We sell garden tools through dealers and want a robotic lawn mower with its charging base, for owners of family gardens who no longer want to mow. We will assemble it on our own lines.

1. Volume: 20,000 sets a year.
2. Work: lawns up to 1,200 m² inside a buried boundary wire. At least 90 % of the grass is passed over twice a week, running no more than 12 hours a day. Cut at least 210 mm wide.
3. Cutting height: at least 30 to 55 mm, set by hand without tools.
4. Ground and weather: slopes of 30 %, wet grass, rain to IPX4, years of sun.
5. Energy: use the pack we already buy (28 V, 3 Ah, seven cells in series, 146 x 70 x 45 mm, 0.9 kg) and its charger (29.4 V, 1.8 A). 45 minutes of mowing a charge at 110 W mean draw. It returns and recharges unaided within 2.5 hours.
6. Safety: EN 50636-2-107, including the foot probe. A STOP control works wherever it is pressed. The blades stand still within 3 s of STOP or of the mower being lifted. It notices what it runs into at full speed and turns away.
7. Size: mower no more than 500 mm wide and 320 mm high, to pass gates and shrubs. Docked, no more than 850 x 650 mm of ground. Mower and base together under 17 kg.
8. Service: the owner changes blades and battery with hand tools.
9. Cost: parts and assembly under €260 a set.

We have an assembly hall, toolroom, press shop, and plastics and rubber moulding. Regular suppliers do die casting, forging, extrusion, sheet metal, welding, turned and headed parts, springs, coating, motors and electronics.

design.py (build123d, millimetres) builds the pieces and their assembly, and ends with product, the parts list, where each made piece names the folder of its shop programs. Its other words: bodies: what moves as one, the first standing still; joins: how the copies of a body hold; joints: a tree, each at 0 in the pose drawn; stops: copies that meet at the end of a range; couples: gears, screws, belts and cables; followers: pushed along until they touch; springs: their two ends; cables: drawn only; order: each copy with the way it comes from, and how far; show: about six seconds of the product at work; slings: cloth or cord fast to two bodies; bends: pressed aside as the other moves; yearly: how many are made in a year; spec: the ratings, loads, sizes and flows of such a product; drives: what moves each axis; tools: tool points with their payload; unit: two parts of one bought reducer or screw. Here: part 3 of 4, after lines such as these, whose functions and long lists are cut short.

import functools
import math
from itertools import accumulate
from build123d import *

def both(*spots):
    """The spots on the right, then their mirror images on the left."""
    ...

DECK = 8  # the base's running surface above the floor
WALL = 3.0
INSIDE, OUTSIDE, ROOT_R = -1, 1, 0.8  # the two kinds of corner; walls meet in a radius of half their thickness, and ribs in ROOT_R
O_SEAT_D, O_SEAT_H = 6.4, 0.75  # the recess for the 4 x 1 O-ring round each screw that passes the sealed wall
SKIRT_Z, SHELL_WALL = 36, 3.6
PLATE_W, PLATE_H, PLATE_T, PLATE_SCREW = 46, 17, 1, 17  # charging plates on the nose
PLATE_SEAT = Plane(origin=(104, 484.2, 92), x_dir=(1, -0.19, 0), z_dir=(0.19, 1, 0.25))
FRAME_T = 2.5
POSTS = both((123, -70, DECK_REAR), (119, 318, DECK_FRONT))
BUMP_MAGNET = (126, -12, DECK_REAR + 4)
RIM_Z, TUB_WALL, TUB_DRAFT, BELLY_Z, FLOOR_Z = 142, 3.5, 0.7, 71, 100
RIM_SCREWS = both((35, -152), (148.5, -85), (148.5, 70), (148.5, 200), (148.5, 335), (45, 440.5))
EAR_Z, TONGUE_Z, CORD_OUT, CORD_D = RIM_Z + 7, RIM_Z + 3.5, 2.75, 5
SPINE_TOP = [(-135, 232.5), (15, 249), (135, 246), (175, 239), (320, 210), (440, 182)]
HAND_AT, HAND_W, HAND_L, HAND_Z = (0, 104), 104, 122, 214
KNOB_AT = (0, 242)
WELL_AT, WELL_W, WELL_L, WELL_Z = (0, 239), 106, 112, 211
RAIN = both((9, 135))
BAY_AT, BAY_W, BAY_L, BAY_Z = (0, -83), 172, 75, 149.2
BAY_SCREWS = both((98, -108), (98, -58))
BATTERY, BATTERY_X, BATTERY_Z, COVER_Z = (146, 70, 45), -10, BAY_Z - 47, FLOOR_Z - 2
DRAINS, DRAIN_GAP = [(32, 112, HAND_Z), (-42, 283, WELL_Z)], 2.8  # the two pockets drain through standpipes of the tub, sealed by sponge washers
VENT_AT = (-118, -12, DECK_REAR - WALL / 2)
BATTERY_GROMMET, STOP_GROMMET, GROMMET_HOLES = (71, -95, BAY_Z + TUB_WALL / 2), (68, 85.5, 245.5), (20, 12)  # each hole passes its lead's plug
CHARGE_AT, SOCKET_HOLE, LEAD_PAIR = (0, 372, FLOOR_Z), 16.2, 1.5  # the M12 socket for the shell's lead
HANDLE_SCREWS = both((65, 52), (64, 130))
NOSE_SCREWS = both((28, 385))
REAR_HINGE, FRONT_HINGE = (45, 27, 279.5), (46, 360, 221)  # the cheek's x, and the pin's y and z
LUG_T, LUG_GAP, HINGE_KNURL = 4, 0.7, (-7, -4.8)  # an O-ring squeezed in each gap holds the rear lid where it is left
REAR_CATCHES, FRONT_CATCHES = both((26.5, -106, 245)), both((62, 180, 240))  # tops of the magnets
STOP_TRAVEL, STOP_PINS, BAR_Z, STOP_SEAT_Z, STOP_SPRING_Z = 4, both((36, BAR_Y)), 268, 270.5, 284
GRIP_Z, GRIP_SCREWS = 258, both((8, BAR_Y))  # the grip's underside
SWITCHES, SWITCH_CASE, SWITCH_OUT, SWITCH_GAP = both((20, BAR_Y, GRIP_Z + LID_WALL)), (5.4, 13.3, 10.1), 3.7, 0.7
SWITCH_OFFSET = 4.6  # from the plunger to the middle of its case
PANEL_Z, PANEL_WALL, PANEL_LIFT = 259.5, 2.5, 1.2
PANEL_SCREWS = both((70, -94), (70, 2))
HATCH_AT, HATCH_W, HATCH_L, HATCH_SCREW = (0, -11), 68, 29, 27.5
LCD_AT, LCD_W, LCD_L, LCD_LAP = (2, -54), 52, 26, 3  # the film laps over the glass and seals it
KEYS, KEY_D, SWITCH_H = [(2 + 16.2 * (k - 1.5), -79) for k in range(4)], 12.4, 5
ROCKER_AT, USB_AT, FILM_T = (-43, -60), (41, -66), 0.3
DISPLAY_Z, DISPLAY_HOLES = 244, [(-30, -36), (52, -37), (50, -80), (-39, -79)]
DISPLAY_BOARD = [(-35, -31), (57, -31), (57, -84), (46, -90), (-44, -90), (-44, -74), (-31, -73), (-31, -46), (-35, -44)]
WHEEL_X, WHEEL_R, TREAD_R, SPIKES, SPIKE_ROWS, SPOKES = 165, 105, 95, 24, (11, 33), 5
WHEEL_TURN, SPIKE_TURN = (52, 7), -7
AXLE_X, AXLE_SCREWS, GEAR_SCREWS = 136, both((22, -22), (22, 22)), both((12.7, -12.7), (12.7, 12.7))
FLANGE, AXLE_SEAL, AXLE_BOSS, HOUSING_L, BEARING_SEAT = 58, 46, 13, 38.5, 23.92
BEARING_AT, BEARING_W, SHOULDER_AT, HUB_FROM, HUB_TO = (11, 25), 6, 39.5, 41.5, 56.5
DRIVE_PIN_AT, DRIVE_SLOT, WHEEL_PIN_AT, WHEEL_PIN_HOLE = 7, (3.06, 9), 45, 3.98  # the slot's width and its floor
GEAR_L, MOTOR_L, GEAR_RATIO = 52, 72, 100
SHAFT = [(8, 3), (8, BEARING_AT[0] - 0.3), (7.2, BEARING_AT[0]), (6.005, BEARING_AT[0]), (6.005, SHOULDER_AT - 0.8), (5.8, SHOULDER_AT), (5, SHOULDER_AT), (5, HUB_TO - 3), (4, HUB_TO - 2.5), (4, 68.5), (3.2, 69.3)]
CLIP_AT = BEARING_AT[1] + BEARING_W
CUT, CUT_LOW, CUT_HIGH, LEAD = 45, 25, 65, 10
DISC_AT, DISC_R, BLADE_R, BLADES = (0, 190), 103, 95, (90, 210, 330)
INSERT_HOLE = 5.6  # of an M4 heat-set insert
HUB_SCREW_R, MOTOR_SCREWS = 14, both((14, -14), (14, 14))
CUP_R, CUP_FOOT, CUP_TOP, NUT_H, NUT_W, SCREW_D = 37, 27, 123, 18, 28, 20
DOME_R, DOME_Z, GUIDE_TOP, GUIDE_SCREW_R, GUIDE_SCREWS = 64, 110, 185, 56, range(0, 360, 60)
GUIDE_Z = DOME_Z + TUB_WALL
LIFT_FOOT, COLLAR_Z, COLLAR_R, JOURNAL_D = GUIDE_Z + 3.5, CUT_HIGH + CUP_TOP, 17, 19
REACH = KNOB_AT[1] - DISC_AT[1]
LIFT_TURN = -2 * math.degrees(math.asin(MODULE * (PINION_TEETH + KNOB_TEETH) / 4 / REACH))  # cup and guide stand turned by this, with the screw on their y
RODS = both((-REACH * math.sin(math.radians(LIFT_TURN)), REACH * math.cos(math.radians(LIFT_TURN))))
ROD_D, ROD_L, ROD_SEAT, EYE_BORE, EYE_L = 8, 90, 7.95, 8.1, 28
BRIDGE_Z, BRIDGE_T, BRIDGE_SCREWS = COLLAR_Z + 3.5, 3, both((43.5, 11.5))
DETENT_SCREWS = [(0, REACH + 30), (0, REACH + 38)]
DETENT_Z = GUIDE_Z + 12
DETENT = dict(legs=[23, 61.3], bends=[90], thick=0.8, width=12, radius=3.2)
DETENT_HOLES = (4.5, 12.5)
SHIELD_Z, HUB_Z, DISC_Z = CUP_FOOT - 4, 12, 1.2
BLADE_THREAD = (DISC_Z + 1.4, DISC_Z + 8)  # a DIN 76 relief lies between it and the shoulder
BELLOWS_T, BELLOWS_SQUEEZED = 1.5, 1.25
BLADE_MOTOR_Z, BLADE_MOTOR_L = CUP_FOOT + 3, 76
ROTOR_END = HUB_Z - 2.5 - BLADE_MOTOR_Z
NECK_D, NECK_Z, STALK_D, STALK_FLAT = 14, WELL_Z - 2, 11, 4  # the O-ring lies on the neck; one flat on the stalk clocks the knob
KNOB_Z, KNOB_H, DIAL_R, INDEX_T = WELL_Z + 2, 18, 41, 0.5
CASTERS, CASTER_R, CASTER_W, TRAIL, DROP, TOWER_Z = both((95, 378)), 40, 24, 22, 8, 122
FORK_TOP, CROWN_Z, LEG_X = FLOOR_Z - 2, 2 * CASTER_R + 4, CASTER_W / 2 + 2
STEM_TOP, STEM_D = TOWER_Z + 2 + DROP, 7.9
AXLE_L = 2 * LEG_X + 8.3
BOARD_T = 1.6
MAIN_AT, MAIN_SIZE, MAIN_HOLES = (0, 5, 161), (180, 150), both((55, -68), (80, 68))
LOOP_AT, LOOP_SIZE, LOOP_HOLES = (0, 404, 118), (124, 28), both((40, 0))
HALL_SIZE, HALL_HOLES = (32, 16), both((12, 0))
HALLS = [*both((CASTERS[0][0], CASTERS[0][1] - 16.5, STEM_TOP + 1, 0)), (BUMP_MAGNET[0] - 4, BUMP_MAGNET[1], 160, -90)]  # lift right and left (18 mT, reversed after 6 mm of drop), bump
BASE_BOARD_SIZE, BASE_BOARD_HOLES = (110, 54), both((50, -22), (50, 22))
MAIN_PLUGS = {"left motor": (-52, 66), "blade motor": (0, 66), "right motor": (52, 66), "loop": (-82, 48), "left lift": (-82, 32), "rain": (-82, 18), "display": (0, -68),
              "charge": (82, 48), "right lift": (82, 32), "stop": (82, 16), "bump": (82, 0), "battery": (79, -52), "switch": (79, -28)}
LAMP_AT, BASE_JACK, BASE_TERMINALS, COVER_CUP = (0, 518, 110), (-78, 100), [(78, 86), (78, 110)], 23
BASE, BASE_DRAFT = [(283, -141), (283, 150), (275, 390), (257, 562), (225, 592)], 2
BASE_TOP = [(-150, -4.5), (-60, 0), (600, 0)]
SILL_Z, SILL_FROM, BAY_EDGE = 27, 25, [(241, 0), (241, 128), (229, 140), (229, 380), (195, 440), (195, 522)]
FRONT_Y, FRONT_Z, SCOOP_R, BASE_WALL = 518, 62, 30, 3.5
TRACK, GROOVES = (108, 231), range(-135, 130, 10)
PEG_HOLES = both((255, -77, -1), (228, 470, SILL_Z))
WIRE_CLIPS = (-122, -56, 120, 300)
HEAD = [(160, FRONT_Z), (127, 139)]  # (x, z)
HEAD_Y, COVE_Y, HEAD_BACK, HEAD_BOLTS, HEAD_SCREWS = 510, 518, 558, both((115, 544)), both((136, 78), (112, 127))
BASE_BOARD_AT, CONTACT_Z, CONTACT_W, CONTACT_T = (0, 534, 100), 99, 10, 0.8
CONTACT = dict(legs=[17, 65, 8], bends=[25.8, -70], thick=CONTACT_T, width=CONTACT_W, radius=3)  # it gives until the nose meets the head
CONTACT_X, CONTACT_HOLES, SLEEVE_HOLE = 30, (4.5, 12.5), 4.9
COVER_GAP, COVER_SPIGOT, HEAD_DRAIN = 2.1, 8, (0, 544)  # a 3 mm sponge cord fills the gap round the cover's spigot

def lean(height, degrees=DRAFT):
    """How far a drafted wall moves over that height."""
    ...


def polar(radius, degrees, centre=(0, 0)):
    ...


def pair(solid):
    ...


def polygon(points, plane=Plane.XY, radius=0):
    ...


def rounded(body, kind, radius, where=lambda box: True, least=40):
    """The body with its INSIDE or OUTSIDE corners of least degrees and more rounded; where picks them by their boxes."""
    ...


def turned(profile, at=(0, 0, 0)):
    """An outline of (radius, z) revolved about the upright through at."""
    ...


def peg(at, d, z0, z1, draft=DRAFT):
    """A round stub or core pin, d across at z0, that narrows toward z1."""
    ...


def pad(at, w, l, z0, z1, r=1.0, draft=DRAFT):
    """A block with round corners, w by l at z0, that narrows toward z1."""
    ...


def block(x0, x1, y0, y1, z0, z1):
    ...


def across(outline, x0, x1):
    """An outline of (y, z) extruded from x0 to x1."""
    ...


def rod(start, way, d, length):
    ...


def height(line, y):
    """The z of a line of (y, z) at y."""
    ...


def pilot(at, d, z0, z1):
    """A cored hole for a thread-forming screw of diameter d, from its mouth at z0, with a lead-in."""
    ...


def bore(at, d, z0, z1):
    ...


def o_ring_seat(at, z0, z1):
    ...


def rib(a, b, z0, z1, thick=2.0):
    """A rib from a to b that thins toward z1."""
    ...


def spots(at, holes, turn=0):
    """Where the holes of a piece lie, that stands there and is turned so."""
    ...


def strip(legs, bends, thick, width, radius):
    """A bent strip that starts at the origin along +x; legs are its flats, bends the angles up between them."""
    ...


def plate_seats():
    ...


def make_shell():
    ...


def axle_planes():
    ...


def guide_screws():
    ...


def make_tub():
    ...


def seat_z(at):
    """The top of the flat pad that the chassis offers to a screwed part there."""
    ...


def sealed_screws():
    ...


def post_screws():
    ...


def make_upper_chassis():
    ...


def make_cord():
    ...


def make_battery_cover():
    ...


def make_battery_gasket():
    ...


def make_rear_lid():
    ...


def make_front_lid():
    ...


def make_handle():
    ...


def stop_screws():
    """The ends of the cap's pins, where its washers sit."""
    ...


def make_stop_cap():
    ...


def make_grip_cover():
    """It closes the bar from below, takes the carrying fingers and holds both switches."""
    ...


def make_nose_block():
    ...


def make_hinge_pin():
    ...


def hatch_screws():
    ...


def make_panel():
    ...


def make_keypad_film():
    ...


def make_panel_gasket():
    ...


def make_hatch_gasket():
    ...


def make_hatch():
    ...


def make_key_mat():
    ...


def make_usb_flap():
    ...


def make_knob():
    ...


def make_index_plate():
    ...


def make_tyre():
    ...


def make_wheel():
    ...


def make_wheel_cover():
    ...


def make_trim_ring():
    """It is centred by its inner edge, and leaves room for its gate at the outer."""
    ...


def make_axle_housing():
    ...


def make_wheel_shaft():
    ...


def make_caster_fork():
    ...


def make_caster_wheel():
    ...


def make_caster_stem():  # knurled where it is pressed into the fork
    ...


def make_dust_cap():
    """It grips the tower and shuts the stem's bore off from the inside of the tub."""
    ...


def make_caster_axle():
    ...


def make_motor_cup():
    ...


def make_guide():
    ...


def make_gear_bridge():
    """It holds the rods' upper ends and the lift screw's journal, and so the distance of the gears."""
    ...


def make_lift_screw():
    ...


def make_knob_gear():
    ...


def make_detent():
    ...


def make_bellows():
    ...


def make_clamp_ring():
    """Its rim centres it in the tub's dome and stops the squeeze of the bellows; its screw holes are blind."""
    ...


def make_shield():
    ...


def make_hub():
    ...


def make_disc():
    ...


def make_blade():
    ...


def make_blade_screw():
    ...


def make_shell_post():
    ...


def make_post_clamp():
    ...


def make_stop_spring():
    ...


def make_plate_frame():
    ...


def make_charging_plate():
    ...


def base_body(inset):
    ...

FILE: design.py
def make_base_plate():
    with BuildPart() as room:
        add(rounded(base_body(BASE_WALL), OUTSIDE, BASE_WALL / 2, lambda box: box.center().Z > -DECK - 2 and not (box.center().X < -265 and 0 < box.center().Y < 340)))
        # Ribs that carry the plate on the ground, and the walls of the peg recesses
        add([rib((x, -150), (x, 600), 1, -DECK - 1, 2.2) & block(-300, 300, -125, 500, -20, 5) for x in (-190, -145, -95, -20, 20, 95, 145, 190)], mode=Mode.SUBTRACT)
        add([rib((-190, y), (190, y), 1, -DECK - 1, 2.2) for y in range(0, 500, 63)], mode=Mode.SUBTRACT)
        add(rounded(room.part, OUTSIDE, ROOT_R, lambda box: 1 - DECK < box.min.Z and box.max.Z < 0 and max(-box.min.X, box.max.X) < 192), mode=Mode.REPLACE)
        add([peg(at, 38, at[2] + 2, max(at[2] - 13, -DECK - 1), 3) for at in PEG_HOLES], mode=Mode.SUBTRACT)
    with BuildPart() as base:
        add(rounded(base_body(0), INSIDE, BASE_WALL / 2, lambda box: box.min.Z < 1))
        add(pair(pad((261, 526), 14, 4, -DECK, 36, 1.5)) + pair(pad((267, 531), 4, 14, -DECK, 36, 1.5)))  # clips for the supply lead
        add(room.part, mode=Mode.SUBTRACT)
        arrow = [(-206, 551), (-182, 537), (-182, 545), (-162, 545), (-162, 559), (-182, 559), (-182, 566)]
        add(Solid.extrude(polygon(arrow, Plane.XY.offset(FRONT_Z - 1.5)), (0, 0, 2.7)))
        add(pad((-254, 188), 36, 86, SILL_Z + 1, SILL_Z - 0.5, 3), mode=Mode.SUBTRACT)  # the rating plate's recess
        groove = lambda y: across([(y - 3.5, height(BASE_TOP, y) + 0.6), (y - 0.8, height(BASE_TOP, y) - 1.3), (y + 0.8, height(BASE_TOP, y) - 1.3), (y + 3.5, height(BASE_TOP, y) + 0.6)], *TRACK)
        add([g for y in GROOVES for g in pair(groove(y))], mode=Mode.SUBTRACT)
        add([peg(at, 32, at[2] + 3, max(at[2] - 10, 2.5 - DECK), 5) for at in PEG_HOLES], mode=Mode.SUBTRACT)
        add([bore(at, 12, -DECK - 1, 30) for at in PEG_HOLES] + [bore(at, 4.5, FRONT_Z - 5, FRONT_Z + 1) for at in HEAD_BOLTS] + [bore(HEAD_DRAIN, 7, FRONT_Z - 5, FRONT_Z + 1)], mode=Mode.SUBTRACT)
        clip = lambda y: Solid.extrude(polygon([(-12, y - 6), (-5, y - 6), (-5, y + 1), (5, y + 1), (5, y - 6), (12, y - 6), (12, y + 6), (-12, y + 6)], Plane.XY.offset(-DECK - 1)), (0, 0, 12))
        add([*map(clip, WIRE_CLIPS), block(-2, 2, BASE[0][1] - 2, BASE[0][1] + 8, -DECK - 1, 2)], mode=Mode.SUBTRACT)
    return base.part


def head_outline(y, inset):
    """The head seen from the mower; its floor has draft only on the inside."""
    (x0, z0), (x1, z1), less = *HEAD, inset + lean(HEAD_BACK - y, 2)
    floor = z0 + inset + lean(HEAD_BACK - y, 0.6) * bool(inset)
    face = polygon(both((x0 - less * 1.2, floor), (x1 - less * 0.75, z1 - less)), Plane.XZ.offset(-y))
    face = face.fillet_2d(22 - inset, face.vertices().group_by(Axis.Z)[-1])
    return face.fillet_2d(7 - inset, face.vertices().group_by(Axis.Z)[0]).outer_wire()


def head_body(inset):
    cove = Solid.make_loft([polygon(both((118 - k, FRONT_Z + 8 + k), (100 - k, 120 - k)), Plane.XZ.offset(-y), 16 - k).outer_wire() for y, k in ((HEAD_Y - 1, -inset), (COVE_Y + inset, 3 - inset))], True)
    return Solid.make_loft([head_outline(HEAD_Y + inset, inset), head_outline(HEAD_BACK + inset, inset)], True) - cove


def head_plane(at):
    """The plane in the base's head whose z points away from the mower."""
    return Plane(origin=at, x_dir=(-1, 0, 0), z_dir=(0, 1, 0))


def head_mouth(inset, y):
    """The inside of the head's open back, moved in by inset, at y."""
    return head_outline(HEAD_BACK, WALL).offset_2d(-inset).translate((0, y - HEAD_BACK, 0))


def contact_planes():
    """The contacts' pads lean as the mower's plates do, so that each leaf bears with its whole width."""
    return [Plane(origin=(x, COVE_Y - 2, CONTACT_Z), x_dir=(x, 0, 0), z_dir=(0, -PLATE_SEAT.z_dir.Y, -PLATE_SEAT.z_dir.Z)) for x in (CONTACT_X, -CONTACT_X)]


def contact_pad(plane, inset):
    return plane * pad((sum(CONTACT_HOLES) / 2, 0), 29 - 2 * inset, 25 - 2 * inset, -6 - inset, -inset, 0, 18)


def make_base_head():
    board = [head_plane((x, BASE_BOARD_AT[1], BASE_BOARD_AT[2] + z)) for x, z in BASE_BOARD_HOLES]
    cover = [head_plane((x, HEAD_BACK - COVER_CUP, z)) for x, z in HEAD_SCREWS]
    nut_seats = [pad((x + side * 4.7, y - 14), 2, 36, FRONT_Z + 1, FRONT_Z + WALL + 2.6, 0, 0) for x, y in HEAD_BOLTS for side in (1, -1)]
    with BuildPart() as head:
        add([rounded(head_body(0), INSIDE, WALL / 2), *(contact_pad(p, 0) for p in contact_planes())])
        room = rounded(head_body(WALL), OUTSIDE, 1.2, lambda box: box.max.Y < HEAD_BACK - 5).fuse(*(contact_pad(p, WALL) for p in contact_planes()))
        add(room.cut(*(p * peg((0, 0), 7.2, -23, 0) for p in board), *(p * peg((0, 0), 9.6, -28, 0) for p in cover), *nut_seats), mode=Mode.SUBTRACT)
        add([p * pilot((0, 0), 2.9, 0, -19 if p.origin.Z > BASE_BOARD_AT[2] else -13) for p in board] + [p * pilot((0, 0), 3.9, 0, -22) for p in cover], mode=Mode.SUBTRACT)
        add([bore(at, 4.5, FRONT_Z - 1, FRONT_Z + 5) for at in (*HEAD_BOLTS, HEAD_DRAIN)] + [p * bore((x, 0), SLEEVE_HOLE, -5, 1) for p in contact_planes() for x in CONTACT_HOLES], mode=Mode.SUBTRACT)
        add(head_plane(LAMP_AT) * bore((0, 0), 5.15, -1, 5), mode=Mode.SUBTRACT)
    return head.part


def make_head_cover():
    spigot = lambda a, b, more: Solid.make_loft([head_mouth(a, HEAD_BACK + 1), head_mouth(b, HEAD_BACK - COVER_SPIGOT - more)], True)
    cups = [head_plane((x, HEAD_BACK, z)) for x, z in HEAD_SCREWS]
    with BuildPart() as cover:
        add(Solid.make_loft([head_outline(HEAD_BACK, 0), head_outline(HEAD_BACK, 0.1).translate((0, 3, 0))], True))
        add(spigot(COVER_GAP, COVER_GAP + 0.15, 0) - spigot(COVER_GAP + 1.8, COVER_GAP + 1.65, 1))
        add([p * peg((0, 0), 13, 1, -COVER_CUP) for p in cups])
        add([p * tool for p in cups for tool in (bore((0, 0), 4.4, -30, 0), peg((0, 0), 9.2, 4, 2.5 - COVER_CUP), o_ring_seat((0, 0), -30, O_SEAT_H - COVER_CUP))], mode=Mode.SUBTRACT)
        add([head_plane((x, HEAD_BACK, z)) * tool for x, z in BASE_TERMINALS for tool in (bore((0, 0), 8.1, -1, 4), bore((0, 0), 11.9, 1.85, 4))], mode=Mode.SUBTRACT)
        add(head_plane((BASE_JACK[0], HEAD_BACK, BASE_JACK[1])) * bore((0, 0), SOCKET_HOLE, -1, 4), mode=Mode.SUBTRACT)
    return cover.part


def make_head_cord():
    path = head_mouth(COVER_GAP / 2, HEAD_BACK - 1.5)
    return Solid.sweep(Face(Wire.make_circle(1.5, Plane(origin=path @ 0, z_dir=path % 0))), path)


def make_base_contact():
    with BuildPart() as leaf:
        add(strip(**CONTACT))
        add([bore((x, 0), 3.4, -1, 1) for x in CONTACT_HOLES], mode=Mode.SUBTRACT)
    return leaf.part


# ---------------------------------------------------------------- circuit boards, bare
def make_board(outline, holes):
    with BuildPart() as board:
        with BuildSketch():
            add(polygon(outline))
            with Locations(*holes):
                Circle(1.6, mode=Mode.SUBTRACT)
        extrude(amount=BOARD_T, dir=(0, 0, 1))
    return board.part


def cornered(size):
    w, l = size[0] / 2, size[1] / 2
    return both((w - 2, -l), (w, 2 - l), (w, l - 2), (w - 2, l))


def make_main_board():
    with BuildPart() as board:
        add(make_board(cornered(MAIN_SIZE), MAIN_HOLES))
        with Locations(MAIN_PLUGS["switch"]), Locations(both((8, -2.3))):
            Hole(1.5)  # pegs of the Mega-Fit header
    return board.part


def make_display_board():
    with BuildPart() as board:
        add(make_board(DISPLAY_BOARD[::-1], DISPLAY_HOLES))
        with BuildSketch(), Locations(USB_AT), Locations((1.8, 6.6), (1.8, -6.6), Location((-2.4, 0), 90)):
            SlotOverall(2.3, 1.3)  # shell legs of the upright USB type A socket
        extrude(amount=BOARD_T, mode=Mode.SUBTRACT)
    return board.part


def make_loop_board():
    return make_board(cornered(LOOP_SIZE), LOOP_HOLES)


def make_hall_board():
    return make_board(cornered(HALL_SIZE), HALL_HOLES)


def make_bump_board():
    return make_board(cornered(HALL_SIZE), HALL_HOLES)


def make_base_board():
    return make_board(cornered(BASE_BOARD_SIZE), BASE_BOARD_HOLES)


# ---------------------------------------------------------------- bought parts
def make_screw(d, length, head_d, head_h, pointed=True):
    tip = [(0, -length), (0.1 * d, -length), (d / 2, 0.8 * d - length)] if pointed else [(0, -length), (0.39 * d, -length), (d / 2, 0.12 * d - length)]
    with BuildPart() as screw:
        add(turned([*tip, (d / 2, 0), (head_d / 2, 0), (head_d / 2, 0.5 * head_h), (0.33 * head_d, head_h), (0, head_h)]))
        add([pad((0, 0), w * d, l * d, head_h + 0.1, 0.35 * head_h, 0, 0) for w, l in ((1, 0.24), (0.24, 1))], mode=Mode.SUBTRACT)
    return screw.part


def make_ring(bore_d, outer_d, width):
    with BuildPart() as ring:
        Cylinder(outer_d / 2, width, align=(Align.CENTER, Align.CENTER, Align.MIN))
        if bore_d:
            Hole(bore_d / 2)
    return ring.part


def make_nut(d, flats, high):
    with BuildPart() as nut:
        with BuildSketch():
            RegularPolygon(flats / 2, 6, major_radius=False)
            Circle(d / 2, mode=Mode.SUBTRACT)
        extrude(amount=high)
        add(turned([(0, 0), (flats / 2, 0), (0.6 * flats, 0.06 * flats), (0.6 * flats, high - 0.06 * flats), (flats / 2, high), (0, high)]), mode=Mode.INTERSECT)
    return nut.part


def make_turned(profile):
    with BuildPart() as part:
        add(turned(profile))
    return part.part


def make_o_ring(bore_d, cord):
    with BuildPart() as ring:
        Torus((bore_d + cord) / 2, cord / 2)
    return ring.part


def make_clip(groove, outer_d, thick):
    with BuildPart() as clip:
        add(make_ring(groove, outer_d, thick))
        add(block(0, outer_d, -0.36 * groove, 0.36 * groove, -1, 2), mode=Mode.SUBTRACT)
    return clip.part


def make_pin(d, length):
    return make_turned([(0, 0), (0.4 * d, 0), (d / 2, 0.1 * d), (d / 2, length - 0.1 * d), (0.4 * d, length), (0, length)])


def make_gearbox_case():
    with BuildPart() as case:
        add(turned([(4.05, 2), (12.45, 2), (12.45, 0), (21, 0), (21, -GEAR_L), (2.05, -GEAR_L), (2.05, 4 - GEAR_L), (17, 4 - GEAR_L), (17, -10), (4.05, -10)]))
        add([bore(at, 3, -8, 1) for at in GEAR_SCREWS], mode=Mode.SUBTRACT)
    return case.part


def make_gearbox_output():
    with BuildPart() as output:
        add(turned([(0, 16), (3.5, 16), (4, 15.5), (4, -10.1), (16, -10.1), (16, 14 - GEAR_L), (0, 14 - GEAR_L)]))
        add(rod((0, -5, DRIVE_PIN_AT), (0, 1, 0), 3, 10), mode=Mode.SUBTRACT)  # drilled H11 for a grooved pin
    return output.part


def make_wheel_stator():
    return make_turned([(2.05, 0), (21, 0), (21, 12 - MOTOR_L), (20, 12 - MOTOR_L), (20, -MOTOR_L), (0, -MOTOR_L), (0, 4 - MOTOR_L), (2.05, 4 - MOTOR_L), (2.05, 16 - MOTOR_L), (10.5, 16 - MOTOR_L), (10.5, -6), (2.05, -6)])


def make_wheel_rotor():
    return make_turned([(0, 13.5), (6, 13.5), (6, 4.1), (2, 4.1), (2, -6.1), (10, -6.1), (10, 16.1 - MOTOR_L), (2, 16.1 - MOTOR_L), (2, 5 - MOTOR_L), (0, 5 - MOTOR_L)])


def make_blade_stator():
    with BuildPart() as stator:
        add(turned([(5.05, -2), (11, -2), (11, 0), (28.5, 0), (28.5, BLADE_MOTOR_L), (0, BLADE_MOTOR_L), (0, 70), (5.05, 70), (5.05, 60), (14.5, 60), (14.5, 10), (5.05, 10)]))
        add([bore(at, 4, -1, 11) for at in MOTOR_SCREWS], mode=Mode.SUBTRACT)
    return stator.part


def make_blade_rotor():
    end, shoulder = ROTOR_END, CUP_FOOT - 1 - BLADE_MOTOR_Z
    with BuildPart() as rotor:
        add(turned([(2, end), (4, end), (4, shoulder), (5, shoulder), (5, 10.1), (14, 10.1), (14, 59.9), (5, 59.9), (5, 69), (0, 69), (0, end + 12), (2, end + 12)]))
        add(block(3, 4.85, -0.99, 0.99, end + 2, shoulder - 2))
    return rotor.part


def make_battery():
    with BuildPart() as battery:
        Box(*BATTERY, align=(Align.CENTER, Align.CENTER, Align.MIN))
        fillet(battery.edges().filter_by(Axis.Z), 8)
        add(block(BATTERY[0] / 2 - 1, BATTERY[0] / 2 + 12, 15, 29, 8, 20))  # its keyed socket
    return battery.part


def make_rocker():
    with BuildPart() as rocker:
        add(turned([(0, -20), (9.6, -20), (10, -6), (10.7, -4), (10.7, -3.7), (10, -3.7), (10, 0), (11.5, 0), (11.5, 1.5), (8, 2), (0, 2)]))
        add(peg((0, 0), 15.5, 1, 7) - across([(-9, 6.5), (0, 3.5), (9, 3), (9, 9), (-9, 9)], -9, 9))
        add([block(x - 0.4, x + 0.4, y - 2.4, y + 2.4, -27, -19) for x, y in both((3.5, -3.5), (3.5, 3.5))])
    return rocker.part


def make_rocker_boot():
    return make_turned([(10, 0), (13, 0), (13, 3), (11, 4), (10.5, 9), (9.5, 10), (0, 10), (0, 9.2), (9.7, 8.6), (10.2, 3.2), (11.5, 2.6), (11.5, 1), (10, 1)])


def make_lcd():
    deep = PANEL_Z - PANEL_WALL - DISPLAY_Z
    with BuildPart() as lcd:
        add(pad((0, 0), LCD_W + LCD_LAP + 1.6, LCD_L + LCD_LAP + 1.6, deep - 5, deep, 0, 0))
        add(pad((0, 0), LCD_W + LCD_LAP, LCD_L + LCD_LAP, deep, deep + PANEL_WALL, 1, 0))
        add([block(-6.35, 6.35, 9.8, 12.2, 0, deep - 4), *(bore(at, 3, 0, deep - 4) for at in both((24, -11), (24, 11)))])  # its five-pin header and four feet
    return lcd.part


def make_box(w, l, h):
    with BuildPart() as box:
        Box(w, l, h, align=(Align.CENTER, Align.CENTER, Align.MIN))
    return box.part


def make_usb_socket():
    with BuildPart() as socket:
        add(block(-2.9, 2.9, -6.6, 6.6, 0, 12.6) - block(-2.5, 2.5, -6.2, 6.2, 3, 14))  # USB type A
        add(block(-2, -0.2, -5.5, 5.5, 2, 12))
    return socket.part


def make_grommet(wall, hole, d, *cables, slit=True):
    """Its cone is pushed through the wall; slit, it goes on over a finished lead."""
    r = hole / 2 + max(0.45, hole / 25)
    with BuildPart() as grommet:
        add(turned([(0, -3.3), (hole / 2 - 0.2, -3.3), (r + 0.45, -wall / 2), (r, -wall / 2), (r, wall / 2), (r + 1.5, wall / 2), (r + 1, 3.3), (0, 3.3)]))
        add([bore((0, y), d, -4, 4) for y in cables], mode=Mode.SUBTRACT)
        if slit:
            add(block(-0.05, 0.05, min(cables), r + 3, -4, 4), mode=Mode.SUBTRACT)
    return grommet.part


def make_vent():
    with BuildPart() as vent:
        add(make_grommet(WALL, 9, 6, 0, slit=False))
        add(bore((0, 0), 7, 2.6, 2.9))
    return vent.part


def make_retainer():
    """Its six teeth bite 0.25 into the bore."""
    with BuildPart() as retainer:
        with BuildSketch():
            Circle(3.5)
            with PolarLocations(3.6, 6):
                Rectangle(1.2, 1.6)
            Circle(2.5, mode=Mode.SUBTRACT)
        extrude(amount=0.4)
    return retainer.part


def make_bush():
    return make_turned([(4, 0), (8, 0), (8, 2), (6.02, 2), (6.02, 11.5), (5.6, 12), (4, 12)])


def make_lip_seal():
    return make_turned([(6, 1), (6, 2), (10.3, 4), (10.3, 0), (12, 0), (12, 5), (8, 5), (7.5, 3.6)])


def make_lock_nut():
    with BuildPart() as nut:
        add(make_nut(8, 13, 6.8))
        add(turned([(4, 6), (6.1, 6), (6.1, 8.2), (5.2, 9.2), (4, 9.2)]))
    return nut.part


def make_socket():
    """M12 panel socket: its flange bears on z = 0, with the M16 thread under it."""
    return make_turned([(0, -10), (8, -10), (8, 0), (10, 0), (10, 4), (6, 4), (6, 14), (4.1, 14), (4.1, 7), (0, 7)])


def make_plug():
    """Angled M12 plug, where it sits on its socket."""
    with BuildPart() as plug:
        add(turned([(6, 6), (7.5, 6), (7.5, 17), (6.5, 17), (6.5, 29), (0, 29), (0, 7), (4, 7), (4, 14.5), (6, 14.5)]))
        add(rod((0, 0, 23), (0, -1, 0), 10, 28))
    return plug.part


def make_ring_terminal():
    with BuildPart() as terminal:
        add([bore((0, 0), 6.5, 0, 0.8), block(0, 7, -1.6, 1.6, 0, 0.8), rod((6, 0, 1.9), (1, 0, 0), 3.6, 7)])
        add(bore((0, 0), 3.2, -1, 1), mode=Mode.SUBTRACT)
    return terminal.part


def make_switch_case():
    w, l, h = SWITCH_CASE
    with BuildPart() as case:
        add(pad((0, SWITCH_OFFSET), w, l, 0, h, 0, 0))
        add(bore((0, 0), 2.7, h - 6, h), mode=Mode.SUBTRACT)
    return case.part


def make_insert():
    return make_turned([(2, -8), (INSERT_HOLE / 2 + 0.04, -8), (INSERT_HOLE / 2 + 0.04, 0), (2, 0)])


def make_terminal():
    return make_turned([(0, -14), (1.5, -14), (1.5, -9), (4, -9), (4, 0), (7, 0), (7, 4), (2, 4), (2, 6), (6.5, 6), (6, 18), (0, 18)])


def make_lamp():
    with BuildPart() as lamp:
        add(turned([(0, 0), (2.9, 0), (2.9, 1), (2.5, 1), (2.5, 6.1), (0, 6.1)]))
        add(Solid.make_sphere(2.5, angle1=0).translate((0, 0, 6.1)))
        add([block(x - 0.25, x + 0.25, -0.25, 0.25, -4, 0.5) for x in (-1.25, 1.25)])
    return lamp.part


# ---------------------------------------------------------------- where things stand
UP, DOWN, RIGHT, LEFT, AHEAD, BACK = [0, 0, 1], [0, 0, -1], [1, 0, 0], [-1, 0, 0], [0, 1, 0], [0, -1, 0]
MOWER = Pos(0, 0, DECK)


def at(x, y, z, way=UP):
    return MOWER * Plane(origin=(x, y, z), z_dir=way).location


def on(plane, x=0, y=0, z=0, flip=False):
    return MOWER * plane.location * Pos(x, y, z) * Rot(180 * flip, 0, 0)


def board_places():
    """Each Hall board, its parts upward."""
    return [at(x, y, z) * Rot(0, 0, turn) for x, y, z, turn in HALLS]


def hall_screws():
    """The lift boards are screwed down, the bump board up."""
    return [at(*p, hall[2] + BOARD_T) if k < 2 else at(*p, hall[2], DOWN) for k, hall in enumerate(HALLS) for p in spots(hall, HALL_HOLES, hall[3])]


def panel_seat():
    (y0, z0), (y1, z1) = SPINE_TOP[:2]
    return Plane(origin=(0, 0, height(SPINE_TOP, 0)), x_dir=RIGHT, z_dir=(0, z0 - z1, y1 - y0))


def pole_planes():
    """Where the ring terminals lie, x along their barrels: between two nuts on each plate's inner stud, over the sleeve of each contact's inner screw,
    and between two nuts on each rain electrode. No plastic lies in the clamp of any."""
    plates = [Plane(origin=p.from_local_coords((-s * PLATE_SCREW, 0, -SHELL_WALL - 2.4)), x_dir=p.x_dir * -s, z_dir=-p.z_dir) for p, s in zip(plate_seats(), (1, -1))]
    contacts = [Plane(origin=p.from_local_coords((CONTACT_HOLES[0], 0, -WALL - 0.5)), x_dir=p.y_dir * -s, z_dir=-p.z_dir) for p, s in zip(contact_planes(), (1, -1))]
    return plates + contacts + [Plane(origin=(*p, HAND_Z - WALL - 2.4), x_dir=(-3, -2, 0), z_dir=DOWN) for p in RAIN]


def blade_places():
    return [at(*polar(BLADE_R, a, DISC_AT), CUT) * Rot(0, 0, a) for a in BLADES]


if __name__ == "__main__":
    axles, seats, contacts = axle_planes(), plate_seats(), contact_planes()
    wheels = [on(p, z=WHEEL_X - AXLE_X) * Rot(0, 0, turn) for p, turn in zip(axles, WHEEL_TURN)]
    shafts = [on(p) * Rot(0, 0, turn) for p, turn in zip(axles, WHEEL_TURN)]
    screw_seals = [on(p, *s, O_SEAT_H / 2) for p in axles for s in GEAR_SCREWS] + [at(*p, seat_z(p) - O_SEAT_H / 2) for p in sealed_screws()]
    screw_seals += [on(head_plane((x, HEAD_BACK - COVER_CUP + O_SEAT_H / 2, z))) for x, z in HEAD_SCREWS]
    lift = at(*DISC_AT, 0) * Rot(0, 0, LIFT_TURN)
    cutter, carrier = at(*DISC_AT, CUT), lift * Pos(0, 0, CUT)
    poles = [on(p) for p in pole_planes()]
    cover = at(*BAY_AT, COVER_Z)
    head_back = lambda x, z, y=0, flip=False: on(head_plane((x, HEAD_BACK + y, z)), flip=flip)

    st39x16, st39x19 = (make_screw(3.9, length, 7.4, 3.24) for length in (16, 19))
    st29x95, st29x13, st22x95 = make_screw(2.9, 9.5, 5.5, 2.41), make_screw(2.9, 13, 5.5, 2.41), make_screw(2.2, 9.5, 4.2, 1.83)
    m3x10 = make_screw(3, 10, 5.6, 2.4, False)
    m4x10, m4x12, m4x16 = (make_screw(4, length, 8, 3.1, False) for length in (10, 12, 16))
    m3_nut, m4_nut, thin_nut, lock_nut = make_nut(3, 5.5, 2.4), make_nut(4, 7, 3.2), make_nut(8, 13, 4), make_lock_nut()
    axle_housing, wheel_shaft, wheel, tyre, wheel_cover, trim_ring = make_axle_housing(), make_wheel_shaft(), make_wheel(), make_tyre(), make_wheel_cover(), make_trim_ring()
    gear_case, gear_output, wheel_stator, wheel_rotor = make_gearbox_case(), make_gearbox_output(), make_wheel_stator(), make_wheel_rotor()
    outer_ring, inner_ring, lip_seal, circlip, axle_seal = make_ring(15.9, 24, BEARING_W), make_ring(12, 15.8, BEARING_W), make_lip_seal(), make_clip(11.5, 15.6, 1), make_o_ring(AXLE_SEAL, 2)
    drive_pin, wheel_pin, wheel_washer, hub_shim = make_pin(3, 16), make_pin(4, 24), make_ring(8.4, 16, 1.6), make_ring(10.5, 20, 2)
    fork, caster_wheel, stem, caster_axle, e_clip, bush, ring_magnet = make_caster_fork(), make_caster_wheel(), make_caster_stem(), make_caster_axle(), make_clip(5, 11, 0.7), make_bush(), make_ring(4.3, 12, 3)
    post, post_clamp, dust_cap, stop_spring, stop_washer = make_shell_post(), make_post_clamp(), make_dust_cap(), make_stop_spring(), make_ring(3.2, 9, 0.8)
    switch_case, plunger, guide_rod = make_switch_case(), make_ring(0, 2.6, 6), make_pin(ROD_D, ROD_L)
    frame, plate, plate_stud, contact = make_plate_frame(), make_charging_plate(), make_ring(0, 3, 16), make_base_contact()
    socket, socket_nut, ring_terminal, m3_washer, sleeve = make_socket(), make_nut(16, 19, 3), make_ring_terminal(), make_ring(3.2, 7, 0.5), make_ring(3.2, 5, WALL)
    blade, blade_screw, insert, hinge_pin, hall_board = make_blade(), make_blade_screw(), make_insert(), make_hinge_pin(), make_hall_board()
    catch_magnet, terminal, drain_washer = make_ring(0, 5, 2), make_terminal(), make_ring(9.2, 18, 4)
    screw_o_ring, hinge_o_ring, terminal_o_ring = make_o_ring(4, 1), make_o_ring(3, 1), make_o_ring(8, 1.5)

    assembly = Compound(children=[
        MOWER * make_base_plate(),  # Base plate-1
        MOWER * make_base_head(),  # Base head-1
        MOWER * make_head_cover(),  # Head cover-1
        MOWER * make_head_cord(),  # Head cord-1
        *[at(*p, FRONT_Z - BASE_WALL, DOWN) * m4x12 for p in HEAD_BOLTS],  # Head bolt
        *[at(*p, FRONT_Z + WALL + 0.18) * Rot(0, 0, 30) * m4_nut for p in HEAD_BOLTS],  # Head nut
        *[head_back(x, z, 2.5 - COVER_CUP) * st39x16 for x, z in HEAD_SCREWS],  # Head cover screw
        *[on(p) * contact for p in contacts],  # Base contact
        *[on(p, x, z=-WALL) * sleeve for p in contacts for x in CONTACT_HOLES],  # Contact sleeve
        *[on(p, x, z=CONTACT_T) * m3x10 for p in contacts for x in CONTACT_HOLES],  # Contact screw
        *[on(p, x, z=-WALL, flip=True) * m3_washer for p in contacts for x in CONTACT_HOLES],  # Contact washer
        *[place * m3_nut for p, pole in zip(contacts, poles[2:]) for place in (pole * Pos(0, 0, 1.3), on(p, CONTACT_HOLES[1], z=-WALL - 0.5, flip=True))],  # Contact nut
        on(head_plane(BASE_BOARD_AT)) * make_base_board(),  # Base board-1
        *[on(head_plane(BASE_BOARD_AT), *p, BOARD_T) * st29x95 for p in BASE_BOARD_HOLES],  # Base board screw
        on(head_plane(LAMP_AT), z=WALL + 1, flip=True) * make_lamp(),  # Status lamp-1
        at(*CHARGE_AT, DOWN) * socket,  # Charge socket-1
        head_back(*BASE_JACK, 3) * socket,  # Supply jack-1
        *[place * socket_nut for place in (at(*CHARGE_AT[:2], FLOOR_Z + TUB_WALL), head_back(*BASE_JACK, flip=True))],  # Socket nut
        *[head_back(*p, 3) * terminal for p in BASE_TERMINALS],  # Wire terminal
        *[head_back(*p, 2.425) * terminal_o_ring for p in BASE_TERMINALS],  # Terminal O-ring
        *[head_back(*p, flip=True) * thin_nut for p in BASE_TERMINALS],  # Panel nut

        MOWER * make_tub(),  # Tub-1
        MOWER * make_upper_chassis(),  # Upper chassis-1
        at(0, 0, RIM_Z + CORD_D / 2 - 0.75) * make_cord(),  # Sealing cord-1
        *[at(*p, EAR_Z + 3) * st39x16 for p in RIM_SCREWS],  # Chassis screw
        at(*BATTERY_GROMMET) * make_grommet(TUB_WALL, GROMMET_HOLES[0], 6.5, 0),  # Battery grommet-1
        at(*CHARGE_AT) * Rot(180, 0, 0) * make_plug(),  # Charge plug-1
        at(*STOP_GROMMET) * make_grommet(WALL, GROMMET_HOLES[1], 2.6, -LEAD_PAIR, LEAD_PAIR),  # STOP grommet-1
        at(*VENT_AT) * make_vent(),  # Vent-1
        *[at(x, y, z - WALL, DOWN) * drain_washer for x, y, z in DRAINS],  # Drain washer
        *[place * screw_o_ring for place in screw_seals],  # Screw O-ring
        at(BATTERY_X, BAY_AT[1], BAY_Z - 3) * make_box(60, 20, 3),  # Battery pad-1
        at(BATTERY_X, BAY_AT[1], BATTERY_Z) * make_battery(),  # Battery-1
        cover * make_battery_cover(),  # Battery cover-1
        cover * make_battery_gasket(),  # Battery gasket-1
        *[at(*p, COVER_Z - 3, DOWN) * st39x16 for p in BAY_SCREWS],  # Battery cover screw
        at(*MAIN_AT) * make_main_board(),  # Main board-1
        *[at(*p, MAIN_AT[2] + BOARD_T) * st29x95 for p in spots(MAIN_AT, MAIN_HOLES)],  # Main board screw
        at(*LOOP_AT) * make_loop_board(),  # Loop board-1
        *[at(*p, LOOP_AT[2] + BOARD_T) * st29x95 for p in spots(LOOP_AT, LOOP_HOLES)],  # Loop board screw
        *[place * hall_board for place in board_places()[:2]],  # Hall board
        board_places()[2] * make_bump_board(),  # Bump board-1
        *[place * st29x95 for place in hall_screws()],  # Hall board screw
        *[at(*p, HAND_Z) * m3x10 for p in RAIN],  # Rain electrode
        *[at(*p, HAND_Z - WALL, DOWN) * Rot(0, 0, 30) * m3_nut for p in RAIN],  # Electrode nut

        *[on(p) * axle_housing for p in axles],  # Axle housing
        *[on(p, z=0.8) * axle_seal for p in axles],  # Axle seal
        *[on(p, *s, AXLE_BOSS + 3) * st39x16 for p in axles for s in AXLE_SCREWS],  # Axle screw
        *[on(p) * gear_case for p in axles],  # Gearbox case
        *[place * gear_output for place in shafts],  # Gearbox output
        *[on(p, z=-GEAR_L) * wheel_stator for p in axles],  # Wheel stator
        *[on(p, z=-GEAR_L) * wheel_rotor for p in axles],  # Wheel rotor

        *[on(p, *s, 4) * m3x10 for p in axles for s in GEAR_SCREWS],  # Gearbox screw
        *[on(p, z=z) * outer_ring for p in axles for z in BEARING_AT],  # Outer ring
        *[on(p, z=z) * inner_ring for p in axles for z in BEARING_AT],  # Inner ring
        *[on(p, z=CLIP_AT + 2.4) * lip_seal for p in axles],  # Lip seal
        *[place * wheel_shaft for place in shafts],  # Wheel shaft
        *[place * Pos(0, 0, CLIP_AT) * circlip for place in shafts],  # Circlip
        *[place * Pos(0, 8, DRIVE_PIN_AT) * Rot(90, 0, 0) * drive_pin for place in shafts],  # Drive pin
        *[place * Pos(0, 12, WHEEL_PIN_AT) * Rot(90, 0, 0) * wheel_pin for place in shafts],  # Wheel pin
        *[place * Pos(0, 0, SHOULDER_AT) * hub_shim for place in shafts],  # Hub shim
        *[place * wheel for place in wheels],  # Wheel
        *[place * tyre for place in wheels],  # Tyre
        *[place * Pos(0, 0, HUB_TO) * wheel_washer for place in shafts],  # Wheel washer
        *[place * Pos(0, 0, HUB_TO + 1.6) * lock_nut for place in shafts],  # Wheel nut
        *[place * wheel_cover for place in wheels],  # Wheel cover
        *[place * Pos(0, 0, 45) * trim_ring for place in wheels],  # Trim ring

        *[at(*p, z, way) * bush for p in CASTERS for z, way in ((FORK_TOP, UP), (TOWER_Z + 2, DOWN))],  # Caster bush
        *[at(*p, 0) * fork for p in CASTERS],  # Caster fork
        *[at(*p, 0) * stem for p in CASTERS],  # Caster stem
        *[at(*p, STEM_TOP) * ring_magnet for p in CASTERS],  # Lift magnet
        *[at(*p, STEM_TOP + 3) * m4x10 for p in CASTERS],  # Stem screw
        *[at(*p, TOWER_Z) * dust_cap for p in CASTERS],  # Dust cap
        *[at(x, y - TRAIL, CASTER_R, RIGHT) * caster_wheel for x, y in CASTERS],  # Caster wheel
        *[at(x + AXLE_L / 2, y - TRAIL, CASTER_R, RIGHT) * caster_axle for x, y in CASTERS],  # Caster axle
        *[at(x - AXLE_L / 2, y - TRAIL, CASTER_R, LEFT) * e_clip for x, y in CASTERS],  # E-clip

        lift * make_guide(),  # Guide-1
        carrier * make_bellows(),  # Bellows-1
        lift * Pos(0, 0, DOME_Z - BELLOWS_SQUEEZED) * make_clamp_ring(),  # Clamp ring-1
        *[at(*p, LIFT_FOOT) * st39x19 for p in guide_screws()],  # Guide screw
        *[lift * Pos(*p, GUIDE_Z) * guide_rod for p in RODS],  # Guide rod
        lift * make_gear_bridge(),  # Gear bridge-1
        *[lift * Pos(*p, BRIDGE_Z + BRIDGE_T) * st39x16 for p in BRIDGE_SCREWS],  # Bridge screw
        lift * Pos(0, DETENT_SCREWS[1][1] + DETENT_HOLES[0], DETENT_Z) * Rot(0, 0, -90) * make_detent(),  # Detent-1
        *[lift * Pos(*p, DETENT_Z + DETENT["thick"]) * st29x95 for p in DETENT_SCREWS],  # Detent screw
        lift * Pos(0, REACH) * make_lift_screw(),  # Lift screw-1
        at(*KNOB_AT, 0) * make_knob_gear(),  # Knob gear-1
        at(*KNOB_AT, NECK_Z + 1) * make_o_ring(STALK_D, 2),  # Neck O-ring-1
        at(*KNOB_AT, KNOB_Z) * make_knob(),  # Knob-1
        at(0, 0, WELL_Z) * make_index_plate(),  # Index plate-1
        carrier * make_motor_cup(),  # Motor cup-1
        carrier * Pos(0, 0, BLADE_MOTOR_Z - 0.575) * make_o_ring(49, 1.5),  # Motor O-ring-1
        carrier * make_shield(),  # Shield-1
        carrier * Pos(0, 0, BLADE_MOTOR_Z) * make_blade_stator(),  # Blade stator-1
        cutter * Pos(0, 0, BLADE_MOTOR_Z) * make_blade_rotor(),  # Blade rotor-1
        *[at(*p, CUT + SHIELD_Z, DOWN) * m4x16 for p in spots(DISC_AT, MOTOR_SCREWS, LIFT_TURN)],  # Motor screw
        cutter * make_hub(),  # Hub-1
        cutter * Pos(0, 0, HUB_Z - 4) * make_ring(4.3, 12, 1),  # Hub washer-1
        at(*DISC_AT, CUT + HUB_Z - 4, DOWN) * m4x12,  # Hub bolt-1
        cutter * make_disc(),  # Disc-1
        *[at(*polar(HUB_SCREW_R, a, DISC_AT), CUT + HUB_Z - 3.5, DOWN) * m4x10 for a in BLADES],  # Disc screw
        *[place * Pos(0, 0, DISC_Z) * Rot(180, 0, 0) * insert for place in blade_places()],  # Disc insert
        *[place * blade_screw for place in blade_places()],  # Blade screw
        *[place * blade for place in blade_places()],  # Blade

        MOWER * make_handle(),  # Handle-1
        *[at(*p, seat_z(p) - 6.5, DOWN) * st39x19 for p in HANDLE_SCREWS],  # Handle screw
        MOWER * make_stop_cap(),  # STOP cap-1
        *[at(*p, STOP_SEAT_Z) * stop_spring for p in STOP_PINS],  # STOP spring
        *[at(*p, DOWN) * stop_washer for p in stop_screws()],  # STOP washer
        *[at(x, y, z - 0.8, DOWN) * st29x13 for x, y, z in stop_screws()],  # STOP screw
        *[at(*p) * switch_case for p in SWITCHES],  # Switch case
        *[at(x, y, z + SWITCH_CASE[2] + SWITCH_OUT, DOWN) * plunger for x, y, z in SWITCHES],  # Switch plunger
        MOWER * make_grip_cover(),  # Grip cover-1
        *[at(*p, BAR_Z - 2.5, DOWN) * st29x13 for p in GRIP_SCREWS],  # Grip screw
        at(*BUMP_MAGNET) * make_ring(0, 8, 3),  # Sensor magnet-1
        at(*BUMP_MAGNET, DOWN) * make_retainer(),  # Magnet retainer-1
        MOWER * make_nose_block(),  # Nose block-1
        *[at(*p, seat_z(p) - 6.5, DOWN) * st39x19 for p in NOSE_SCREWS],  # Nose screw
        MOWER * make_rear_lid(),  # Rear lid-1
        MOWER * make_front_lid(),  # Front lid-1
        *[at(side * (x - less), y, z, (-side, 0, 0)) * hinge_pin for (x, y, z), less in ((REAR_HINGE, LUG_GAP + LUG_T + 0.2), (FRONT_HINGE, 7)) for side in (1, -1)],  # Hinge pin
        *[at(*p, RIGHT) * hinge_o_ring for p in both((REAR_HINGE[0] - LUG_GAP / 2, *REAR_HINGE[1:]))],  # Hinge O-ring
        *[at(x, y, z - 2) * catch_magnet for x, y, z in REAR_CATCHES + FRONT_CATCHES],  # Catch magnet
        *[at(x, y, z + 1.83, DOWN) * st22x95 for x, y, z in REAR_CATCHES + FRONT_CATCHES],  # Catch screw

        MOWER * make_panel(),  # Panel-1
        on(panel_seat()) * make_panel_gasket(),  # Panel gasket-1
        *[at(*p, seat_z(p) + 2.5) * st29x13 for p in PANEL_SCREWS],  # Panel screw
        at(0, 0, PANEL_Z) * make_keypad_film(),  # Keypad film-1
        at(*HATCH_AT, PANEL_Z - 3.3) * make_hatch_gasket(),  # Hatch gasket-1
        at(*HATCH_AT, PANEL_Z - 2) * make_hatch(),  # Hatch-1
        *[at(*p, PANEL_Z - 0.9) * st29x95 for p in hatch_screws()],  # Hatch screw
        at(HATCH_AT[0] - 5, HATCH_AT[1], PANEL_Z - 10) * make_box(24, 16, 3.4),  # Radio module-1
        at(0, 0, DISPLAY_Z - BOARD_T) * make_display_board(),  # Display board-1
        *[at(*p, DISPLAY_Z - BOARD_T, DOWN) * st29x95 for p in DISPLAY_HOLES],  # Display screw
        at(*LCD_AT, DISPLAY_Z) * make_lcd(),  # Display-1
        at(LCD_AT[0], KEYS[0][1], DISPLAY_Z) * make_key_mat(),  # Key mat-1
        at(*USB_AT, DISPLAY_Z) * make_usb_socket(),  # USB socket-1
        at(*USB_AT, PANEL_Z + FILM_T) * make_usb_flap(),  # USB flap-1
        at(*ROCKER_AT, PANEL_Z + FILM_T) * make_rocker_boot(),  # Rocker boot-1
        at(*ROCKER_AT, PANEL_Z + FILM_T + 0.8) * make_rocker(),  # Rocker switch-1

        *[at(*p) * post for p in POSTS],  # Shell post
        *[at(*p) * post_clamp for p in POSTS],  # Post clamp
        *[at(x, y, z + 3) * st29x95 for x, y, z in post_screws()],  # Post screw
        MOWER * make_shell(),  # Shell-1
        *[on(p) * frame for p in seats],  # Plate frame
        *[on(p, z=FRAME_T) * plate for p in seats],  # Charging plate
        *[on(p, *s, FRAME_T + PLATE_T, flip=True) * plate_stud for p in seats for s in both((PLATE_SCREW, 0))],  # Plate stud
        *[on(p, *s, -SHELL_WALL, flip=True) * m3_nut for p in seats for s in both((PLATE_SCREW, 0))],  # Plate nut
        *[pole * ring_terminal for pole in poles],  # Ring terminal
        *[pole * Pos(0, 0, 0.8) * m3_washer for pole in poles],  # Wave washer
        *[pole * Pos(0, 0, 1.3) * m3_nut for pole in poles[:2] + poles[4:]],  # Terminal nut
    ])


# ---------------------------------------------------------------- the product
def place(x, y, z):
    return [round(x, 2), round(y, 2), round(z + DECK, 2)]


def copies(name, last, first=1):
    return [f"{name}-{k}" for k in range(first, last + 1)]


def each(k, *names):
    return [f"{name}-{k}" for name in names]


def made(material, finish, *names, **more):
    return {name: {"folder": name.lower().replace(" ", "_"), "material": material, "finish": finish, **more} for name in names}


def standard(size, *names, **more):
    return {name: {"bought": size, **more} for name in names}


def unit(what, material, finish, **grams):
    return {name.replace("_", " "): {"bought": what, "material": material, "finish": finish, "grams": g} for name, g in grams.items()}


def thread(male, d, pitch, start, end):
    return {"male": male, "d": d, "pitch": pitch, "from": list(start), "to": list(end)}


def put(names, way=UP, travel=40):
    return {"put": [names] if isinstance(names, str) else names, "from": [round(v, 4) for v in way], "travel": travel}


def group(name, first, *steps):
    return {"group": name, "steps": [{"put": [first] if isinstance(first, str) else first}, *steps]}


def hinge(name, parent, point, axis, **more):
    return {"name": name, "type": "hinge", "on": parent, "moves": name, "at": place(*point), "axis": axis, **more}


def lead(d, body, *points, finish="black rubber"):
    """A cable from corner to corner, bent at 3.5 diameters or more; a name among the points changes the body that carries those after it."""
    bodies, line = [], []
    for point in points:
        if isinstance(point, str):
            body = point
        else:
            bodies.append(body)
            line.append(Vector(point))
    ways = [(b - a).normalized() for a, b in zip(line, line[1:])]
    backs = [0, *(3.5 * d * math.tan(math.radians(a.get_angle(b)) / 2) + 0.3 for a, b in zip(ways, ways[1:])), 0]
    through = []
    for k, way in enumerate(ways):
        fit = min(1, ((line[k + 1] - line[k]).length - 0.4) / (backs[k] + backs[k + 1]))
        through += [[bodies[j], place(*(line[j] + way * (sign * fit * backs[j]))), [round(v, 3) for v in way]] for j, sign in ((k, 1), (k + 1, -1))]
    return {"d": d, "finish": finish, "through": through}


def plug(name, over=196, pin=0):
    """The last points of a cable that comes down into that plug of the main board."""
    x, y = spots(MAIN_AT, [MAIN_PLUGS[name]])[0]
    return (x, y + pin, over), (x, y + pin, MAIN_AT[2] + BOARD_T + 7)


BLACK, GLOSS, ORANGE, GREY, SMOKE = "#262424 plastic", "#0b0b0c plastic", "#f4640f plastic", "#c9cad1 plastic", "#170f0f plastic"
SIDES = [(1, "right", 1), (2, "left", -1)]
GEARMOTOR = "brushless motor 42 mm, 28 V 30 W, 3 A peak, Hall sensors, with planetary gearbox 100:1"
SPINDLE = "brushless motor 57 mm, 28 V 80 W, 6 A peak, 2900 rpm, Hall sensors, sealed, keyed shaft 8"
SWITCH = "sealed long-stroke microswitch IP67, normally closed, 0.1 A 12 V, opens at 0.8 of 3.3, with leads"

PIECES = {
    **made("PP", BLACK, "Shell"),
    **made("ASA", BLACK, "Base head", "Head cover"),
    **made("PP-GF30", BLACK, "Base plate"),
    **made("ASA", ORANGE, "Upper chassis", "Panel", "Hatch", "Knob", "Trim ring", "Plate frame"),
    **made("ASA", GREY, "Handle", "Grip cover", "Nose block"),
    **made("ASA", "#ee2e14 plastic", "STOP cap"),
    **made("ASA", GLOSS, "Wheel cover"),
    **made("PC", SMOKE, "Rear lid", "Front lid"),
    **made("PA6-GF30", BLACK, "Tub", "Battery cover", "Wheel", "Axle housing", "Caster fork", "Guide", "Gear bridge", "Motor cup", "Clamp ring", "Shield", "Disc", "Post clamp"),
    **made("PA6", BLACK, "Knob gear"),
    **made("acetal (POM)", "white plastic", "Lift screw"),
    **made("acetal (POM)", BLACK, "Caster wheel"),
    **made("rubber EPDM", "black rubber", "Bellows", "Shell post", "Dust cap", "USB flap"),
    **made("foam", "black rubber", "Battery gasket", "Panel gasket", "Hatch gasket"),
    **made("TPU", "black rubber", "Tyre"),
    **made("silicone", "#d5d5d5 plastic", "Key mat"),
    **made("PET", "#1b1b1d plastic", "Keypad film", "Index plate"),
    **made("stainless steel 303", "stainless steel", "Wheel shaft", threads=[thread(True, 8, 1.25, (0, 0, HUB_TO), (0, 0, SHAFT[-1][1]))]),
    **made("stainless steel 303", "stainless steel", "Caster stem", threads=[thread(False, 4, 0.7, (0, 0, STEM_TOP), (0, 0, STEM_TOP - 9))]),
    **made("stainless steel 304", "stainless steel", "Caster axle", "Hinge pin", "STOP spring"),
    **made("stainless steel 304", "stainless steel", "Blade screw", threads=[thread(True, 4, 0.7, *((0, 0, z) for z in BLADE_THREAD))]),
    **made("stainless steel 420", "stainless steel", "Blade"),
    **made("stainless spring steel 301", "stainless steel", "Detent", flexible=True),
    **made("phosphor bronze", "nickel", "Base contact", flexible=True),
    **made("brass C260", "nickel", "Charging plate"),
    **made("aluminium 6061-T6", "aluminium", "Hub", threads=[thread(False, 4, 0.7, (*polar(HUB_SCREW_R, a), HUB_Z), (*polar(HUB_SCREW_R, a), HUB_Z + 6)) for a in BLADES]),
    **made("FR4", "green plastic", "Main board", "Display board", "Loop board", "Hall board", "Bump board", "Base board"),
    **standard("TAPPING 3.9x16", "Head cover screw", "Chassis screw", "Battery cover screw", "Axle screw", "Bridge screw"),
    **standard("TAPPING 3.9x19", "Guide screw", "Handle screw", "Nose screw"),
    **standard("TAPPING 2.9x9.5", "Base board screw", "Main board screw", "Loop board screw", "Hall board screw", "Detent screw", "Display screw", "Post screw"),
    **standard("TAPPING 2.9x9.5", "Hatch screw", finish="blackened steel"),
    **standard("TAPPING 2.9x13", "Panel screw", finish="blackened steel"),
    **standard("TAPPING 2.9x13", "STOP screw", "Grip screw"),
    **standard("TAPPING 2.2x9.5", "Catch screw"),
    **standard("ISO7045 M3x10", "Gearbox screw", "Contact screw"),
    **standard("ISO7045 M4x10", "Stem screw", "Disc screw"),
    **standard("ISO7045 M4x12", "Head bolt", "Hub bolt"),
    **standard("ISO7045 M4x16", "Motor screw"),
    **standard("ISO4032 M3", "Contact nut", "Electrode nut", "Plate nut", "Terminal nut"),
    **standard("ISO4032 M4", "Head nut"),
    **standard("ISO4035 M8x1", "Panel nut"),
    **standard("ISO7040 M8", "Wheel nut"),
    **standard("ISO7089 M8", "Wheel washer"),
    **standard("ISO7089 M3", "Contact washer"),
    **standard("DIN137 M3", "Wave washer"),
    **standard("ISO7089 M10", "Hub shim"),
    **standard("DIN6799 5", "E-clip"),
    **standard("STUD M3x16", "Plate stud"),
    **standard("ISO2338 8x90", "Guide rod", finish="stainless steel"),
    **standard("ORING 4x1", "Screw O-ring"),
    **standard("ORING 3x1", "Hinge O-ring"),
    **standard("ORING 49x1.5", "Motor O-ring"),
    **standard("ORING 11x2", "Neck O-ring"),
    **standard("ORING 8x1.5", "Terminal O-ring"),
    **standard("ORING 46x2", "Axle seal"),
    **standard("MAGNET 5x2", "Catch magnet"),
    **standard("MAGNET 8x3", "Sensor magnet"),
    **standard("LED 5", "Status lamp"),
    **unit(GEARMOTOR, "steel", "steel", Gearbox_case=290, Gearbox_output=190, Wheel_stator=370, Wheel_rotor=120),
    **unit(SPINDLE, "steel", "blackened steel", Blade_stator=750, Blade_rotor=250),
    **unit("lithium-ion battery pack 28 V 3 Ah, 7S2P 18650, with protection board and thermistor", "ABS", "#2b4a8c plastic", Battery=900),
    **unit(SWITCH, "PBT-GF30", "black plastic", Switch_case=2.5, Switch_plunger=0.1),
    **unit("EPDM sponge cord 5 mm", "foam", "black rubber", Sealing_cord=16),
    **unit("EPDM sponge cord 3 mm", "foam", "black rubber", Head_cord=2.5),
    **unit("slit sealing grommet 20 for a 6.5 cable", "rubber EPDM", "black rubber", Battery_grommet=2.6),
    **unit("M12 panel socket, 2 poles, 4 A, IP67, with M16 x 1.5 thread, flange seal and leads", "brass C360", "nickel", Charge_socket=18),
    **unit("M12 panel connector for the charger's plug, 2 pins, 4 A, IP67, with M16 x 1.5 thread, flange seal and leads", "brass C360", "nickel", Supply_jack=18),
    **unit("angled M12 plug, 2 poles, 4 A, IP67, moulded on its lead", "TPU", "black rubber", Charge_plug=14),
    **unit("gland lock nut M16 x 1.5", "brass C360", "nickel", Socket_nut=3),
    **unit("ring terminal M3 for 0.75 mm2, with sealing sleeve", "copper", "tin", Ring_terminal=0.6),
    **unit("spacer sleeve 3.2 x 5 x 3", "brass C360", "nickel", Contact_sleeve=0.3),
    **unit("heat-set insert M4 x 8, 6.3 over its knurl, for a hole of 5.6", "brass C360", "brass", Disc_insert=1.1),
    **unit("slit sealing grommet 12 for two 2.6 cables", "rubber EPDM", "black rubber", STOP_grommet=1),
    **unit("snap-in vent 9 with a water-tight acoustic membrane", "silicone", "black rubber", Vent=0.7),
    **unit("self-adhesive EPDM sponge washer 9 x 18 x 4", "foam", "black rubber", Drain_washer=0.2),
    **unit("self-adhesive foam pad 60 x 20 x 3", "foam", "black rubber", Battery_pad=0.5),
    **unit("centre-grooved pin ISO 8742 3 x 16", "steel", "steel", Drive_pin=0.9),
    **unit("dowel pin ISO 8734 4 x 24, hardened", "steel", "steel", Wheel_pin=2.4),
    **unit("toothed push-in retaining ring for a bore of 8", "stainless steel 304", "stainless steel", Magnet_retainer=0.1),
    **unit("sealed ball bearing 6901-2RS, 12 x 24 x 6", "steel", "steel", Outer_ring=7, Inner_ring=4),
    **unit("shaft seal 12 x 24 x 5", "rubber NBR", "black rubber", Lip_seal=3),
    **unit("circlip DIN 471 12 x 1", "spring steel", "blackened steel", Circlip=0.5),
    **unit("self-sealing pan head screw M3 x 10, with an O-ring under its head", "stainless steel 304", "stainless steel", Rain_electrode=0.9),
    **unit("washer DIN 9021 M4", "stainless steel 304", "stainless steel", Hub_washer=0.8),
    **unit("washer DIN 9021 M3", "stainless steel 304", "stainless steel", STOP_washer=0.35),
    **unit("flanged plain bush 8 x 12 x 12", "sintered bronze", "bronze", Caster_bush=6),
    **unit("ring magnet NdFeB 12 x 4.3 x 3", "steel", "nickel", Lift_magnet=2.2),
    **unit("binding post M8, 10 A", "brass C360", "red plastic", Wire_terminal=9),
    **unit("Wi-Fi module 3.3 V, 24 x 16", "FR4", "steel", Radio_module=3),
    **unit("four-digit LCD module 3.3 V, 52 x 26, HT1621 driver", "glass", "#6f746f plastic", Display=16),
    **unit("USB type A socket, upright", "steel", "steel", USB_socket=2),
    **unit("round rocker switch 20 mm, two poles, 16 A 30 V DC", "PA6", "red plastic", Rocker_switch=6),
    **unit("splash boot for a 20 mm rocker", "silicone", "clear", Rocker_boot=1),
}
